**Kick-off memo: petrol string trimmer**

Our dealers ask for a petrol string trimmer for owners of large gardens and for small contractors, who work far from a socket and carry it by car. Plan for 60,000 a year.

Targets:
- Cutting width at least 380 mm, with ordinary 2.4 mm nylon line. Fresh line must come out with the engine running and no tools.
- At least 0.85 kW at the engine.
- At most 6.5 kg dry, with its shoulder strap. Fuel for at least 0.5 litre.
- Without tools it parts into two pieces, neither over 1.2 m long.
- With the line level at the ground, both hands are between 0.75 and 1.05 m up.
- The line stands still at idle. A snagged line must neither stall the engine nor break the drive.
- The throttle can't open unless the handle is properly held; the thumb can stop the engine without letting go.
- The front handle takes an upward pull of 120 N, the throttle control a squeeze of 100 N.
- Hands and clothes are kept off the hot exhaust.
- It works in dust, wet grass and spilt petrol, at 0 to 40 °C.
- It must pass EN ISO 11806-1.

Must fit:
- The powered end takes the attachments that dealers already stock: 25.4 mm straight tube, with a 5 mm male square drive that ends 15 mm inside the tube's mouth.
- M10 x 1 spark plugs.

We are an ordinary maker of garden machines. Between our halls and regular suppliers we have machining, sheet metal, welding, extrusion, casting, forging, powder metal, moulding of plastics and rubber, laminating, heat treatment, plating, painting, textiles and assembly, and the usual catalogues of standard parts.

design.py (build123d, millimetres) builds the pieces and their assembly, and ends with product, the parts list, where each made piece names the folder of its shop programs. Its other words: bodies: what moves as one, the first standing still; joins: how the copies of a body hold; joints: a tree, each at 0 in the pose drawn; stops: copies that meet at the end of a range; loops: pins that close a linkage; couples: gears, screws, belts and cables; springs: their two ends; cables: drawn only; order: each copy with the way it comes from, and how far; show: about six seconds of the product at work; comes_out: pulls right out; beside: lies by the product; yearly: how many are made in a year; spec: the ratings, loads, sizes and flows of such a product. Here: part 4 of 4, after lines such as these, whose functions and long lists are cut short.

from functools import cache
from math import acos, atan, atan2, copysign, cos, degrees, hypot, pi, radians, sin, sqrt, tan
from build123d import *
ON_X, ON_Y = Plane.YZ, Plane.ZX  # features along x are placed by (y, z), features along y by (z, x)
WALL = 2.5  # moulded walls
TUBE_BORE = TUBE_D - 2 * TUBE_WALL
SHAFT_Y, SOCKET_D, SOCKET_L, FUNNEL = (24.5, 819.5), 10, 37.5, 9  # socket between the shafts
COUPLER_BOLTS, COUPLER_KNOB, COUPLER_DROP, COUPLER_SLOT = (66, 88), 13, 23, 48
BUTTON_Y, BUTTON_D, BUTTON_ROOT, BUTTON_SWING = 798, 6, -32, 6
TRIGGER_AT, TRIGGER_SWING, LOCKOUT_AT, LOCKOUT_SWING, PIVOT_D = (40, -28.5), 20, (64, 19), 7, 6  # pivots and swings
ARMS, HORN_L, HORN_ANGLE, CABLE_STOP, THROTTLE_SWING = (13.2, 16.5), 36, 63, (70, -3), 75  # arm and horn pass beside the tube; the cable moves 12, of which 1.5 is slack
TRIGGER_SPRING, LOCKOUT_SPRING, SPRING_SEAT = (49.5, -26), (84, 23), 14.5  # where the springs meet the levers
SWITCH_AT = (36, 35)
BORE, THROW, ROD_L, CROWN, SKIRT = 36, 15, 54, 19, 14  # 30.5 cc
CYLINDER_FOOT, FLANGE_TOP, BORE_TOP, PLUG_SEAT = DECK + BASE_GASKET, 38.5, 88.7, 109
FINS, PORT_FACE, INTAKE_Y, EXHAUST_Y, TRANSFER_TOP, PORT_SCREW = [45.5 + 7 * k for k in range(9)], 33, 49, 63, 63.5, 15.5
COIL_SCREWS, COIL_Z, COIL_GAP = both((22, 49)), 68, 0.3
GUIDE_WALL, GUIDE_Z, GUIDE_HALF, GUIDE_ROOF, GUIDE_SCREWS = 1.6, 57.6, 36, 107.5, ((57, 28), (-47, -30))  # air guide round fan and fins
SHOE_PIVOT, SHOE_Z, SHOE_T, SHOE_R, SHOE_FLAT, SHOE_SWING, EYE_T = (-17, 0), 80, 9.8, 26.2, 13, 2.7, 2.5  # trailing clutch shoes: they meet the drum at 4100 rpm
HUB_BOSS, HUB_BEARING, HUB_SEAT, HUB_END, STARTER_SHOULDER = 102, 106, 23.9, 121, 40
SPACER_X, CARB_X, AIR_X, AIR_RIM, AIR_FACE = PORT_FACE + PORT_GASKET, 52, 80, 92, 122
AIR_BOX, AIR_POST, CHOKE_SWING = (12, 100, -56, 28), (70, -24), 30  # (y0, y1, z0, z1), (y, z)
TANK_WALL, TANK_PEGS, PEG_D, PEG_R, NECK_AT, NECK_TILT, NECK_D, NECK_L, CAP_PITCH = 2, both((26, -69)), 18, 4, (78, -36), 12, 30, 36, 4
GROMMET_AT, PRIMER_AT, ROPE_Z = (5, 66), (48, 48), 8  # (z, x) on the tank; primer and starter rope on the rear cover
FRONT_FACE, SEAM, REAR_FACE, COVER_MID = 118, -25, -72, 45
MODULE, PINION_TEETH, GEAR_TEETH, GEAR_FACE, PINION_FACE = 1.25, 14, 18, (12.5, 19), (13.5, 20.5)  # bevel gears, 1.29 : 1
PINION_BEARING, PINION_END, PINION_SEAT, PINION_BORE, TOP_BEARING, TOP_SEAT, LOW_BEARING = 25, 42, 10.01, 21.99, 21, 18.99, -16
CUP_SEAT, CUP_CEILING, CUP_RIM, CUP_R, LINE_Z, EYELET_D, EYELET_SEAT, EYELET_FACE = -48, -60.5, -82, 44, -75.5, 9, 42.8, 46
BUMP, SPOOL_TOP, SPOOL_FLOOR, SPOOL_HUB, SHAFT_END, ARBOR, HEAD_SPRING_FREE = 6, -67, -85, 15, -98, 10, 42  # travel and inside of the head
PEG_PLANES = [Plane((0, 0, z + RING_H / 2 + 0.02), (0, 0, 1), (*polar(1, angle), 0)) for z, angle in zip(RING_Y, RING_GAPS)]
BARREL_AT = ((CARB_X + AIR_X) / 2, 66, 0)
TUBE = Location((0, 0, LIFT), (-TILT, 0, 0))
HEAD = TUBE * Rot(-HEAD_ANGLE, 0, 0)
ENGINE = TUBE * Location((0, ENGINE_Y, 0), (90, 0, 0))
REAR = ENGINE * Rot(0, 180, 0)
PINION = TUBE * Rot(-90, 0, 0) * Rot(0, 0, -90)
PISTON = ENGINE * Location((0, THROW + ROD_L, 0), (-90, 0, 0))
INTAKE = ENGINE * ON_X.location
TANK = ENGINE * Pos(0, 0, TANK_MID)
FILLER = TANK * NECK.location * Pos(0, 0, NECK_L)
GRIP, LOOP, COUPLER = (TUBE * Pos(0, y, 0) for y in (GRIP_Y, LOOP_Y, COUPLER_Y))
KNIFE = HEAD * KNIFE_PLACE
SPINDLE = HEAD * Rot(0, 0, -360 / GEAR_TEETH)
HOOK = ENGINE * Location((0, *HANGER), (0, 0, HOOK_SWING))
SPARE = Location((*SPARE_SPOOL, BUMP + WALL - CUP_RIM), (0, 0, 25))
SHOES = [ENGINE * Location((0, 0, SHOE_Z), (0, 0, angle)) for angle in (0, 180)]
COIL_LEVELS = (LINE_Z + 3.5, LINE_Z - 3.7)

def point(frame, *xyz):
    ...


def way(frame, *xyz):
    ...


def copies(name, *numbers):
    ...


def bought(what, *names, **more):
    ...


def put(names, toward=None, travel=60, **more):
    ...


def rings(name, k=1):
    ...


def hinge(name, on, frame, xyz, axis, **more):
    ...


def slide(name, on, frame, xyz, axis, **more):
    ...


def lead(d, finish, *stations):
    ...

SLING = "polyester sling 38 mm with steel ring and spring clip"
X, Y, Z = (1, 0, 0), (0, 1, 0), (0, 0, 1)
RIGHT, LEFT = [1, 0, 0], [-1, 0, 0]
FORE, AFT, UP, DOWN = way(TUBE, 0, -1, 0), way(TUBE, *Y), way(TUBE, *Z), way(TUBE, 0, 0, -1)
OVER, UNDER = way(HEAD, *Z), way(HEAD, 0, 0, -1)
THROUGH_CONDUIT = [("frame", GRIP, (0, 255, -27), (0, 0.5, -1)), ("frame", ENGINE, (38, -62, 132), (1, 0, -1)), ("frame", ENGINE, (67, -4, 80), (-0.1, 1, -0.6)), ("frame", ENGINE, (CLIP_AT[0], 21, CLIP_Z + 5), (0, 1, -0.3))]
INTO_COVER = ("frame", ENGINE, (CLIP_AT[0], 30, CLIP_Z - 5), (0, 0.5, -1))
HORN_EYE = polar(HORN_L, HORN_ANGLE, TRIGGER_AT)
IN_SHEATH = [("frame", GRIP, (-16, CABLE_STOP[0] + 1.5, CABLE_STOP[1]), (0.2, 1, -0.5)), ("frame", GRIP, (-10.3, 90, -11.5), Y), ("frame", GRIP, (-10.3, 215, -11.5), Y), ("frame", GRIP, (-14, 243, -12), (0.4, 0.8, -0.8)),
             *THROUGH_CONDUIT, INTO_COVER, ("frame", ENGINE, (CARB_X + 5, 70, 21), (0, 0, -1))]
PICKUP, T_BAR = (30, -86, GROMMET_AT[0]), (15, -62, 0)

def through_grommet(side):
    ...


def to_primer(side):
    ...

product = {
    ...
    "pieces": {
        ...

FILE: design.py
        **bought(SLING, "Strap ring", material="steel", finish="blackened steel", grams=7),
        **bought(SLING, "Strap", material="fabric", finish="black fabric", grams=45),
        **bought("nylon trimmer line 2.4 mm", "Line coil", material="nylon", finish="#d9cdbd plastic", grams=11),
        **bought("copper washer 8 x 14 x 1", "Plug washer", material="copper", finish="copper", grams=0.9),
        **bought("ISO2338 4x10", "Case dowel"),

        **bought("ISO2338 1.5x4", "Ring peg"),
        # machine screws that end in a tapped hole have a thread-locking patch
        **bought("ISO4762 M4x16", "Module screw"),
        **bought("ISO4762 M5x12", "Flange screw"),
        **bought("ISO4762 M5x10", "Muffler guard screw"),
        **bought("ISO4762 M5x14", "Cylinder screw", "Cover screw", "Coupler bolt", finish="blackened steel"),
        **bought("ISO4762 M5x20", "Clamp screw"),
        **bought("ISO4762 M5x40", "Starter screw"),
        **bought("ISO4762 M5x25", "Handle screw", finish="blackened steel"),
        **bought("ISO4762 M5x50", "Case screw"),
        **bought("ISO4762 M5x55", "Muffler screw"),
        **bought("ISO4762 M5x60", "Carburettor screw"),

        **bought("ISO4017 M5x10", "Locating bolt"),
        **bought("ISO4017 M5x20", "Pinch bolt"),
        **bought("ISO4017 M6x45", "Knob stud"),
        **bought("ISO4017 M8x8", "Grease plug"),
        **bought("ISO7045 M4x10", "Knife screw", "Guide screw", finish="blackened steel"),
        **bought("ISO7089 M5", "Washer"),
        **bought("ISO7089 M8", "Flywheel washer", "Shoe washer"),
        **bought("ORING 8x2.5", "Choke ring", material="rubber NBR"),
        **bought("ISO10511 M4", "Knife nut"),
        **bought("ISO7040 M5", "Coupler nut", "Handle nut", "Clamp nut"),
        **bought("ISO7040 M8", "Flywheel nut"),
        **bought("CLINCH M6", "Clinch nut"),
        **bought("TAPPING 3.5x13", "Grip screw", finish="blackened steel"),
        **bought("TAPPING 4.2x13", "Loop screw", "Ear screw", finish="blackened steel"),
        **bought("TAPPING 4.2x16", "Air cover screw", "Guard screw", finish="blackened steel"),
        **bought("TAPPING 4.2x22", "Clip screw"),
        **bought("TAPPING 4.8x19", "Housing screw", finish="blackened steel"),
        **bought("TAPPING 4.2x28", "Tube screw"),
    },
    "bodies": {
        "frame": ["Front crankcase-1"],
        "crank": ["Front crank-1", "Rear crank-1", "Crank pin-1", "Needles-1", "Key-1", "Flywheel-1", "Magnet-1", "Counterweight-1", "Flywheel washer-1", "Flywheel nut-1", "Pawl cup-1", "Clutch spring-1",
                  *copies("Main bearing inner", 1, 2), *copies("Shoe washer", 1, 2), *copies("Shoe screw", 1, 2)],
        "rod": ["Connecting rod-1", "Needle cup-1", "Small end cup-1"],
        "piston": ["Piston-1", "Piston pin-1", "Small end needles-1", *copies("Pin circlip", 1, 2), *copies("Piston ring", 1, 2), *copies("Ring peg", 1, 2)],
        "shoe 1": ["Clutch shoe-1"],
        "shoe 2": ["Clutch shoe-2"],
        "shaft": ["Clutch drum-1", "Drum hub-1", "Shaft circlip-1", "Drive shaft-2", "Shaft retainer-2", "Shaft socket-1", *copies("Hub bearing inner", 1, 2)],
        "attachment": [
            "Lower tube-1", "Snap clip-1", "Gear housing-1", "Output bearing outer-1", "Top bearing outer-1", "Output circlip-1", "Pinion circlip-1", "Plug washer-1", "Grease plug-1", "Locating bolt-1", "Inner guard-1", "Outer guard-1", "Line knife-1",
            *[f"{name}-{k}" for k in (1, 2) for name in ("Pinion bearing outer", "Pinch bolt", "Knife screw", "Knife nut")],
            *[f"{name}-{k}" for k in (1, 2, 3) for name in ("Washer", "Flange washer", "Flange screw", "Guard screw")],
            *[f"{name}-{k}" for k in (1, 2, 3, 4) for name in ("Shaft bush", "Bush carrier")]],
        "button": ["Snap button-1"],
        "lower shaft": ["Drive shaft-1", "Shaft retainer-1", "Bevel pinion-1", *copies("Pinion bearing inner", 1, 2)],
        "head": ["Output shaft-1", "Bevel gear-1", "Top bearing inner-1", "Output bearing inner-1", "Shaft circlip-2", "Head cup-1", "Cup driver-1", "Head spring-1", "Knob bolt-1", *copies("Eyelet", 1, 2)],
        "bump": ["Bump knob-1", "Knob cap-1"],
        "feed": ["Spool-1", *copies("Line coil", 1, 2)],
        "trigger": ["Trigger-1"],
        "lockout": ["Lockout-1"],
        "throttle": ["Throttle lever-1"],
        "switch": ["Switch slider-1"],
        "choke": ["Choke lever-1"],
        "starter": ["Starter grip-1"],
        "knob": ["Coupler knob-1", "Knob stud-1"],
        "cap": ["Fuel cap-1", "Cap seal-1", "Cap vent-1"],
        "sheath": ["Knife sheath-1"],
        "strap": ["Strap hook-1", "Strap ring-1", "Strap-1", "Strap slider-1"],
    },

    "joins": [
        *[[a, b, "press"] for a, b in (
            ("Crank pin-1", "Front crank-1"), ("Crank pin-1", "Rear crank-1"), ("Needle cup-1", "Connecting rod-1"), ("Small end cup-1", "Connecting rod-1"),
            ("Main bearing inner-1", "Front crank-1"), ("Main bearing inner-2", "Rear crank-1"), ("Output bearing inner-1", "Output shaft-1"),
            ("Main bearing outer-1", "Front crankcase-1"), ("Main bearing outer-2", "Rear crankcase-1"), ("Output bearing outer-1", "Gear housing-1"),
            ("Crank seal-1", "Front crankcase-1"), ("Crank seal-2", "Rear crankcase-1"), ("Case dowel-1", "Rear crankcase-1"), ("Case dowel-2", "Rear crankcase-1"),
            ("Top bearing inner-1", "Output shaft-1"), ("Top bearing outer-1", "Gear housing-1"),
            ("Plug cap-1", "Spark plug-1"), ("Tank grommet-1", "Fuel tank-1"), ("Cap vent-1", "Fuel cap-1"), ("Clinch nut-1", "Coupler-1"), ("Snap clip-1", "Lower tube-1"),
            ("Eyelet-1", "Head cup-1"), ("Eyelet-2", "Head cup-1"), ("Foam grip-1", "Loop tube-1"),
            ("Spark screen-1", "Tailpipe-1"), ("Ring peg-1", "Piston-1"), ("Ring peg-2", "Piston-1"), ("Shaft retainer-1", "Drive shaft-1"), ("Shaft retainer-2", "Drive shaft-2"))],
        *[[f"{name}-{k}", seat, "press"] for k in (1, 2) for name, seat in (
            ("Hub bearing inner", "Drum hub-1"), ("Hub bearing outer", "Clutch housing-1"), ("Pinion bearing inner", "Bevel pinion-1"), ("Pinion bearing outer", "Gear housing-1"))],
        *[[f"Bush carrier-{k}", other, "press"] for k in range(1, 9) for other in (f"Shaft bush-{k}", "Lower tube-1" if k < 5 else "Upper tube-1")],
        *[[shell, "Muffler baffle-1", "weld"] for shell in copies("Muffler shell", 1, 2)],  # seam welded round the rim
        ["Tailpipe-1", "Muffler shell-2", "weld"],
        ["Drum hub-1", "Clutch drum-1", "braze"],
        ["Shaft socket-1", "Drive shaft-2", "crimp"],
        *[[a, b, "overmould"] for a, b in (("Flywheel-1", "Magnet-1"), ("Flywheel-1", "Counterweight-1"), ("Coupler knob-1", "Knob stud-1"), ("Head cup-1", "Cup driver-1"), ("Muffler guard-1", "Outlet shield-1"))],
        *[[a, b, "clamp"] for a, b in (("Clutch housing-1", "Upper tube-1"), ("Coupler-1", "Upper tube-1"), ("Gear housing-1", "Lower tube-1"), ("Handle bridge-1", "Upper tube-1"), ("Left grip-1", "Upper tube-1"))],
        *[[f"Line coil-{k}", f"Spool-{(k + 1) // 2}", "linked"] for k in range(1, 5)],
        ["Strap slider-1", "Strap-1", "sew"],
        ["Shaft circlip-1", "Drum hub-1", "snap"], ["Shaft circlip-2", "Output shaft-1", "snap"], ["Hub circlip-1", "Clutch housing-1", "snap"], ["Pinion circlip-1", "Gear housing-1", "snap"], ["Output circlip-1", "Gear housing-1", "snap"],
        *[[f"{name}-{k}", seat, "snap"] for k in (1, 2) for name, seat in (("Pin circlip", "Piston-1"), ("Knob cap", f"Bump knob-{k}"))], ["Primer-1", "Rear cover-1", "snap"],
        ["Spare spring-1", "Spool-2", "rests"], ["Knob bolt-2", "Bump knob-2", "rests"],
    ],
    "joints": [
        hinge("crank", "frame", ENGINE, (0, 0, 0), Z),
        hinge("rod", "crank", ENGINE, (0, THROW, 0), Z),
        slide("piston", "frame", PISTON, (0, 0, 0), Z, range=[-2 * THROW, 0]),
        *[hinge(f"shoe {k + 1}", "crank", place, (*SHOE_PIVOT, SHOE_T / 2), Z, range=[0, SHOE_SWING]) for k, place in enumerate(SHOES)],
        hinge("shaft", "frame", ENGINE, (0, 0, HUB_BEARING), Z),
        slide("attachment", "frame", COUPLER, (0, 0, 0), (0, -1, 0), range=[0, 60], comes_out=True, after={"knob": 360, "button": BUTTON_SWING}, holds_by=["Coupler-1", "Lower tube-1"]),
        hinge("button", "attachment", TUBE, (0, BUTTON_Y + BUTTON_ROOT, TUBE_BORE / 2 - 0.9), LEFT, range=[0, BUTTON_SWING], flexes="Snap button-1"),
        slide("lower shaft", "shaft", TUBE, (0, SHAFT_Y[1], 0), (0, -1, 0), range=[0, 60], comes_out=True),  # its square leaves the socket with the attachment
        hinge("head", "attachment", HEAD, (0, 0, 0), Z),
        slide("bump", "head", HEAD, (0, 0, SHAFT_END), Z, range=[0, BUMP]),
        hinge("feed", "bump", HEAD, (0, 0, LINE_Z), Z, range=[0, 30], after={"bump": BUMP}),  # one step; it takes a second when the knob is let go, and so goes all round
        hinge("lockout", "frame", GRIP, (0, *LOCKOUT_AT), (-1, 0, 0), range=[0, LOCKOUT_SWING]),
        hinge("trigger", "frame", GRIP, (0, *TRIGGER_AT), X, range=[0, TRIGGER_SWING], after={"lockout": LOCKOUT_SWING}),
        hinge("throttle", "frame", ENGINE, BARREL_AT, Y, range=[0, THROTTLE_SWING]),
        slide("switch", "frame", GRIP, (0, *SWITCH_AT), Y, range=[0, 3]),
        hinge("choke", "frame", INTAKE, (*AIR_POST, AIR_X + WALL), Z, range=[0, CHOKE_SWING], holds_by=["Choke ring-1", "Choke lever-1"]),
        slide("starter", "frame", REAR, (0, 46, ROPE_Z - REAR_FACE), Y, range=[0, 600], slack=True),  # its rope turns the crank through one-way pawls and is wound back by a spring
        {**hinge("knob", "frame", COUPLER * ON_X.location, (COUPLER_KNOB, -COUPLER_DROP, 0), Z, range=[0, 2700]), "type": "screw", "pitch": 1, "comes_out": True},
        {**hinge("cap", "frame", FILLER, (0, 0, 0), Z, range=[0, 1080]), "type": "screw", "pitch": CAP_PITCH, "comes_out": True},
        slide("sheath", "attachment", KNIFE, (0, 0, -20), (0, 0, -1), range=[0, 40], loose=True),
        hinge("strap", "frame", HOOK, (0, 0, 0), Y, type="ball", slack=True),
    ],
    "loops": [{"between": ["rod", "piston"], "at": point(PISTON, 0, 0, 0), "axis": FORE}, {"between": ["lower shaft", "attachment"], "at": point(PINION, 0, 0, PINION_BEARING + 6), "axis": FORE}],
    "couples": [
        {"follows": "head", "drive": "shaft", "ratio": PINION_TEETH / GEAR_TEETH, "between": ["Bevel gear-1", "Bevel pinion-1"]},
        {"follows": "throttle", "drive": "trigger", "ratio": THROTTLE_SWING / TRIGGER_SWING, "cable": True},
    ],
    "stops": [
        *[{"joint": f"shoe {k}", "at": angle, "between": [f"Clutch shoe-{k}", other]} for k in (1, 2) for angle, other in ((0, "Flywheel-1"), (SHOE_SWING, "Clutch drum-1"))],
        {"joint": "bump", "at": 0, "between": ["Bump knob-1", "Knob bolt-1"]},
        {"joint": "bump", "at": BUMP, "between": ["Spool-1", "Head cup-1"]},
        {"joint": "feed", "at": 30, "between": ["Spool-1", "Head cup-1"]},
        *[{"joint": "trigger", "at": angle, "between": ["Trigger-1", "Right grip-1"]} for angle in (0, TRIGGER_SWING)],
        *[{"joint": "lockout", "at": angle, "between": ["Lockout-1", other]} for angle, other in ((0, "Right grip-1"), (LOCKOUT_SWING, "Upper tube-1"))],
        *[{"joint": "choke", "at": angle, "between": ["Choke lever-1", "Air box-1"]} for angle in (0, CHOKE_SWING)],
    ],
    "springs": [
        {"copy": "Clutch spring-1", "from": ["shoe 2", point(SHOES[1], 0, SHOE_FLAT, SHOE_T - EYE_T / 2)], "to": ["shoe 1", point(SHOES[0], 0, SHOE_FLAT, SHOE_T - EYE_T / 2)]},
        {"copy": "Head spring-1", "from": ["feed", point(HEAD, 0, 0, SPOOL_FLOOR + WALL)], "to": ["head", point(HEAD, 0, 0, CUP_CEILING)]},
        {"copy": "Trigger spring-1", "from": ["trigger", point(GRIP, 0, *TRIGGER_SPRING)], "to": ["frame", point(GRIP, 0, TRIGGER_SPRING[0], -SPRING_SEAT)]},
        {"copy": "Lockout spring-1", "from": ["frame", point(GRIP, 0, LOCKOUT_SPRING[0], SPRING_SEAT)], "to": ["lockout", point(GRIP, 0, *LOCKOUT_SPRING)]},
    ],
    "cables": [
        lead(9, "black rubber", *THROUGH_CONDUIT),
        lead(1.2, "steel", *[("trigger", GRIP, (x, *HORN_EYE), heading) for x, heading in ((-ARMS[0], LEFT), (-ARMS[1] - 0.9, (-0.3, 1, -0.5)))], *IN_SHEATH,
             ("throttle", ENGINE, (BARREL_AT[0] - 7, 68, -5), (0, 0, -1))),  # throttle cable, its Z-end hooked through the horn
        lead(4.5, "black plastic", *IN_SHEATH),  # its sheath, with an adjuster at the carburettor's stop
        *[lead(2, colour, ("frame", GRIP, (0, SWITCH_AT[0] + y, SWITCH_AT[1] - 17), (-1, 1, -0.3)), ("frame", GRIP, (-11, 64, 10), Y), ("frame", GRIP, (-11, 215, 10), Y), ("frame", GRIP, (-18, 243, -5), (0.2, 0.8, -1)), *THROUGH_CONDUIT, INTO_COVER, ("frame", ENGINE, (44, 52, GUIDE_Z - 2), (-1, 0.5, 1)), ("frame", ENGINE, end, (-1, 0, 0)))
          for y, colour, end in ((-4, "red plastic", (12, 70, COIL_Z)), (4, "black plastic", (28, 50, COIL_Z + 4)))],  # stop wires: to the primary, to earth
        lead(5, "black rubber", ("frame", ENGINE, (0, 76, COIL_Z), Y), ("frame", ENGINE, (10, GUIDE_ROOF + 5, GUIDE_Z + 2), (0.3, 0.7, -1)), ("frame", ENGINE, (22, 122, 26), (0.3, 0.6, -1)), ("frame", ENGINE, (17, PLUG_SEAT + 30, 0), (-1, 0.5, 0))),  # high-tension lead
        lead(4, "yellow plastic", ("frame", TANK, PICKUP, X), *through_grommet(-1), ("frame", ENGINE, (BARREL_AT[0] - 5, 14, 12), Y)),  # pickup hose
        lead(4, "yellow plastic", ("frame", ENGINE, (BARREL_AT[0] + 5, 14, 12), (0, -1, 0)), *to_primer(1)),  # purge hose
        lead(4, "yellow plastic", ("frame", TANK, (69, -22, GROMMET_AT[0]), Y), *through_grommet(1), *to_primer(-1)),  # return hose
        lead(1.5, "white plastic", ("cap", FILLER, (0, 0, -3), (0, 0, -1)), ("frame", FILLER, (0, 0, -50), (0, 0, -1)), ("frame", TANK, T_BAR, LEFT)),  # the cap's retainer cord
        lead(3, "white plastic", *[("frame", TANK, (*T_BAR[:2], z), Z) for z in (-20, 20)]),  # and its T-bar, which is wider than the neck
        lead(12, "white plastic", ("frame", TANK, (PICKUP[0] - 22, *PICKUP[1:]), X), ("frame", TANK, PICKUP, X)),
        lead(3, "white plastic", *[(body, REAR, (0, y, ROPE_Z - REAR_FACE), Y) for body, y in (("frame", 40), ("starter", 52))]),  # starter rope
        *[lead(2.4, "#e6e6e2 plastic", ("head", SPINDLE, (side * 33, 0, LINE_Z), (side, 0, 0)), ("head", SPINDLE, (side * 56, 4, LINE_Z), (side, 0.6, 0)), ("head", SPINDLE, (*end, LINE_Z), (-side * 0.3, 1, 0)))
          for side, end in ((1, (56, 120)), (-1, (-50, 110)))],  # the two cutting lines
        *[lead(2.4, "#e6e6e2 plastic", ("frame", SPARE, (0, side * 32, COIL_LEVELS[0]), (-side, 0, 0)), ("frame", SPARE, (-side * 45, side * 30, COIL_LEVELS[0]), (-side, -side * 0.1, 0)), ("frame", SPARE, bow, (0, -side, 0)), ("frame", SPARE, end, (side, -side * 0.4, 0)))
          for side, bow, end in ((1, (-122, -35, -82), (-62, -88, -89)), (-1, (92, 25, -75), (26, 68, -72)))],  # the spare's loose ends
    ],
    "order": [
        {"group": "piston", "steps": [put("Connecting rod"), put(["Needle cup", "Needles"], FORE), put(["Small end cup", "Small end needles"], FORE), put("Piston", UP),
                                     put("Pin circlip-1", AFT), put("Piston pin", FORE), put("Pin circlip-2", FORE),
                                     *[put(f"Ring peg-{k}", way(PISTON, *plane.z_dir)) for k, plane in enumerate(PEG_PLANES, 1)], put("Piston ring-1", UP), put("Piston ring-2", UP)]},
        {"group": "crank", "steps": [put("Front crank"), put("Crank pin", AFT), put("@piston", AFT), put("Rear crank", AFT)]},
        {"group": "rear case", "steps": [put("Rear crankcase"), put("Crank seal-2", FORE), put(rings("Main", 2), FORE), put(copies("Case dowel", 1, 2), FORE)]},
        {"group": "flywheel", "steps": [put(["Magnet", "Counterweight"]), put("Flywheel", AFT)]},
        {"group": "muffler", "steps": [put("Muffler shell-1"), put("Muffler baffle", LEFT), put(copies("Muffler sleeve", 1, 2), LEFT), put("Muffler shell-2", LEFT), put("Tailpipe", LEFT), put("Spark screen", LEFT)]},
        {"group": "muffler guard", "steps": [put("Outlet shield"), put("Muffler guard", LEFT)]},
        {"group": "cap", "steps": [put("Fuel cap"), put("Cap vent", way(FILLER, *Z)), put("Cap seal", way(FILLER, 0, 0, -1))]},
        {"group": "drum", "steps": [put("Drum hub"), put("Clutch drum", AFT)]},
        {"group": "cone", "steps": [put("Clutch housing"), put(rings("Hub", 2), AFT), put(rings("Hub", 1), AFT), put("Hub circlip", AFT), put("@drum", AFT), put("Shaft circlip-1", FORE, 100)]},
        *[{"group": f"bush {k}", "steps": [put(f"Bush carrier-{k}"), put(f"Shaft bush-{k}", FORE)]} for k in range(1, 9)],
        {"group": "loop", "steps": [put("Loop tube"), put("Foam grip", along="Loop tube-1"), put("Handle bridge", DOWN), put(copies("Loop screw", 1, 2), AFT)]},
        {"group": "upper shaft", "steps": [put("Drive shaft-2"), put("Shaft socket", FORE)]},
        {"group": "coupler", "steps": [put("Coupler"), put("Clinch nut", LEFT)]},
        {"group": "knob", "steps": [put("Knob stud"), put("Coupler knob", RIGHT)]},
        {"group": "output", "steps": [put("Output shaft"), put(rings("Output"), UNDER, 120), put("Shaft circlip-2", UNDER, 120), put("Bevel gear", OVER), put(rings("Top"), OVER)]},
        {"group": "pinion", "steps": [put("Bevel pinion"), put(rings("Pinion", 1), AFT), put(rings("Pinion", 2), AFT)]},
        {"group": "guard", "steps": [put("Inner guard"), put("Outer guard", OVER), put(copies("Guard screw", 1, 2, 3), UNDER), put("Line knife", UNDER), put(copies("Knife screw", 1, 2), OVER), put(copies("Knife nut", 1, 2), UNDER), put("Knife sheath", UNDER)]},
        {"group": "cup", "steps": [put("Cup driver"), put("Head cup", UNDER), *[put(f"Eyelet-{k}", path=[[round(side * -12 * v, 3) for v in way(SPINDLE, *X)], [40 * v for v in UNDER]]) for k, side in ((1, 1), (2, -1))]]},
        {"group": "bump", "steps": [put("Bump knob-1"), put("Knob bolt-1", UNDER), put("Knob cap-1", UNDER)]},
        {"group": "spool", "steps": [put("Spool-1"), put(copies("Line coil", 1, 2), in_place="wound")]},
        {"group": "attachment", "steps": [
            put("Lower tube"), *[put(f"@bush {k}", AFT, 800) for k in range(1, 5)], put(["Snap button", "Snap clip"], AFT, 100), put("Drive shaft-1", AFT, 850), put("Shaft retainer-1", FORE, 100),
            {"group": "gearbox", "steps": [put("Gear housing"), put("@output", UNDER), put("Output circlip", UNDER, 100), put("@pinion", AFT, 90), put("Pinion circlip", AFT), put("Plug washer", LEFT), put("Grease plug", LEFT)]},
            put("@gearbox", FORE, 80), put(copies("Washer", 1, 2, 3), UP), put([*copies("Pinch bolt", 1, 2), "Locating bolt"], UP),
            put("@guard", UNDER, 120), put(copies("Flange washer", 1, 2, 3), UNDER), put(copies("Flange screw", 1, 2, 3), UNDER),
            put("@cup", UNDER), put("Head spring", UNDER), put("@spool", UNDER), put("@bump", UNDER)]},
        put("Front crankcase"), put("Crank seal-1", AFT), put(rings("Main", 1), AFT), put("@crank", AFT, 120), put("@rear case", AFT, 80), put(copies("Case screw", 1, 2, 3, 4), AFT),
        put("Base gasket", UP, 70), put("Cylinder", UP, 70), put(copies("Cylinder screw", 1, 2, 3, 4), UP, 90), put("Spark plug", UP), put("Plug cap", UP),
        put("Key", UP), put("@flywheel", FORE), put("Flywheel washer", FORE), put("Flywheel nut", FORE),
        put("Air guide", FORE, 120), put(copies("Guide screw", 1, 2), FORE), put("Ignition module", FORE), put(copies("Module screw", 1, 2), FORE),
        {"group": "shoes", "steps": [put("Clutch shoe-2"), put("Clutch spring", UP), put("Clutch shoe-1", UP)]},
        put(copies("Shoe washer", 1, 2), FORE), put("@shoes", FORE), put(copies("Shoe screw", 1, 2), FORE),
        put("Exhaust gasket-1", LEFT), put("Heat plate", LEFT), put("Exhaust gasket-2", LEFT), put("@muffler", LEFT), put(copies("Muffler screw", 1, 2), LEFT, 70),
        put("Intake gasket-1", RIGHT), put("Intake spacer", RIGHT), put("Intake gasket-2", RIGHT), put(["Carburettor", "Throttle lever"], RIGHT), put("Air box", RIGHT),
        put(copies("Air box sleeve", 1, 2), RIGHT), put(copies("Carburettor screw", 1, 2), RIGHT, 80),
        put("Choke lever", RIGHT), put("Air filter", RIGHT), put("Choke ring", RIGHT), put("Air cover", RIGHT), put("Air cover screw", RIGHT),
        put("Pawl cup", AFT),
        {"group": "tank", "steps": [put("Fuel tank"), put("Tank grommet", UP), put(copies("Tank cushion", 1, 2), FORE), put(copies("Tank cushion", 3, 4), AFT)]},
        put("@tank", AFT, 140), put("@cap", way(FILLER, *Z), 25, lead=CAP_PITCH, at=point(FILLER, 0, 0, 0)),
        put("Front cover", FORE, 160), put(copies("Cover sleeve", 1, 2, 3, 4), FORE, 90), put(copies("Cover screw", 1, 2, 3, 4), FORE, 90),
        put("Rear cover", AFT, 80), put("Primer", AFT), put(["Recoil starter", "Starter grip"], AFT), put(copies("Starter screw", 1, 2, 3, 4), AFT),
        put("@muffler guard", LEFT), put(copies("Muffler guard screw", 1, 2), LEFT, 80), put("Ear screw", AFT), put("Cable clip", FORE), put("Clip screw", FORE),
        put("@cone", FORE), put(copies("Housing screw", 1, 2, 3, 4), FORE, 90),
        {"group": "upper tube", "steps": [put("Upper tube"), *[put(f"@bush {k}", FORE, 800) for k in (8, 7, 6, 5)], put("@upper shaft", FORE, 850), put("Shaft retainer-2", AFT, 100)]},
        put("@upper tube", FORE, 100), put("Tube screw-1", RIGHT), put("Tube screw-2", LEFT), put("Clamp screw", RIGHT), put("Clamp nut", LEFT),
        {"group": "left shell", "steps": [put("Left grip"), put("Trigger", RIGHT)]},
        put("@left shell", LEFT), put("Lockout", RIGHT), put(["Trigger spring", "Lockout spring"], RIGHT), put(["Stop switch", "Switch slider"], RIGHT), put("Right grip", RIGHT),
        put(copies("Grip screw", 1, 2), RIGHT), put(copies("Grip screw", 3, 4, 5), LEFT),
        put("@loop", UP), put("Handle saddle", DOWN), put(copies("Handle screw", 1, 2), UP, 40), put(copies("Handle nut", 1, 2), DOWN),
        put("@coupler", FORE, 100), put(copies("Coupler bolt", 1, 2), RIGHT), put(copies("Coupler nut", 1, 2), LEFT), put("@attachment", FORE, 80), put("@knob", RIGHT),
        put("Strap ring", RIGHT), put("Strap slider", [0, 0, 1]), put("Strap", in_place="threaded"), put("Strap hook", in_place="opened"),

        put("Spool-2", [0, 0, 1]), put(copies("Line coil", 3, 4), in_place="wound"), put("Spare spring", [0, 0, 1]), put("Bump knob-2", [0, 0, 1]), put("Knob bolt-2", [0, 0, 1]), put("Knob cap-2", [0, 0, 1]),
    ],
    "beside": ["Spool-2", "Spare spring-1", *copies("Line coil", 3, 4), "Bump knob-2", "Knob bolt-2", "Knob cap-2"],
    "spec": {
        "grams": 5900,
        "watts": 970,
        "mates": [["Cylinder-1", "M10x1"]],
        "loads": [{"joint": "shaft", "newton_metres": 1.2}, {"joint": "trigger", "newtons": 100}, {"on": "Loop tube-1", "newtons": 120, "way": [0, 0, 1]}],
        "work": [{"drive": "trigger", "by": "finger", "out": "throttle", "travel": THROTTLE_SWING, "newtons": 100}],
        "flows": [{"of": "air", "bar": 0.1, "in": point(ENGINE, AIR_X - 2, INTAKE_Y, 0), "out": point(ENGINE, 20, -5, 0), "open": {"crank": 0}, "bore": 9},
                  {"of": "air", "bar": 0.1, "in": point(ENGINE, 0, EXHAUST_Y + 10, 0), "out": point(ENGINE, -86, EXHAUST_Y, 0), "open": {"crank": 180}, "bore": 5}],  # exhaust gas, as far as the spark screen, whose mesh isn't drawn
    },
    "show": [
        {"move": {"lockout": LOCKOUT_SWING, "crank": 360}, "seconds": 0.8},
        {"move": {"trigger": TRIGGER_SWING, "crank": 1080, "shoe 1": SHOE_SWING, "shoe 2": SHOE_SWING}, "seconds": 0.8},
        {"move": {"crank": 2700, "shaft": 1620}, "seconds": 2.6, "steady": True},
        {"move": {"bump": BUMP, "crank": 3024, "shaft": 1944}, "seconds": 0.5, "steady": True},
        {"move": {"bump": 0, "crank": 3348, "shaft": 2268}, "seconds": 0.5, "steady": True},
        {"move": {"trigger": 0, "shoe 1": 0, "shoe 2": 0, "crank": 3600, "shaft": 2430}, "seconds": 0.8},
    ],
}
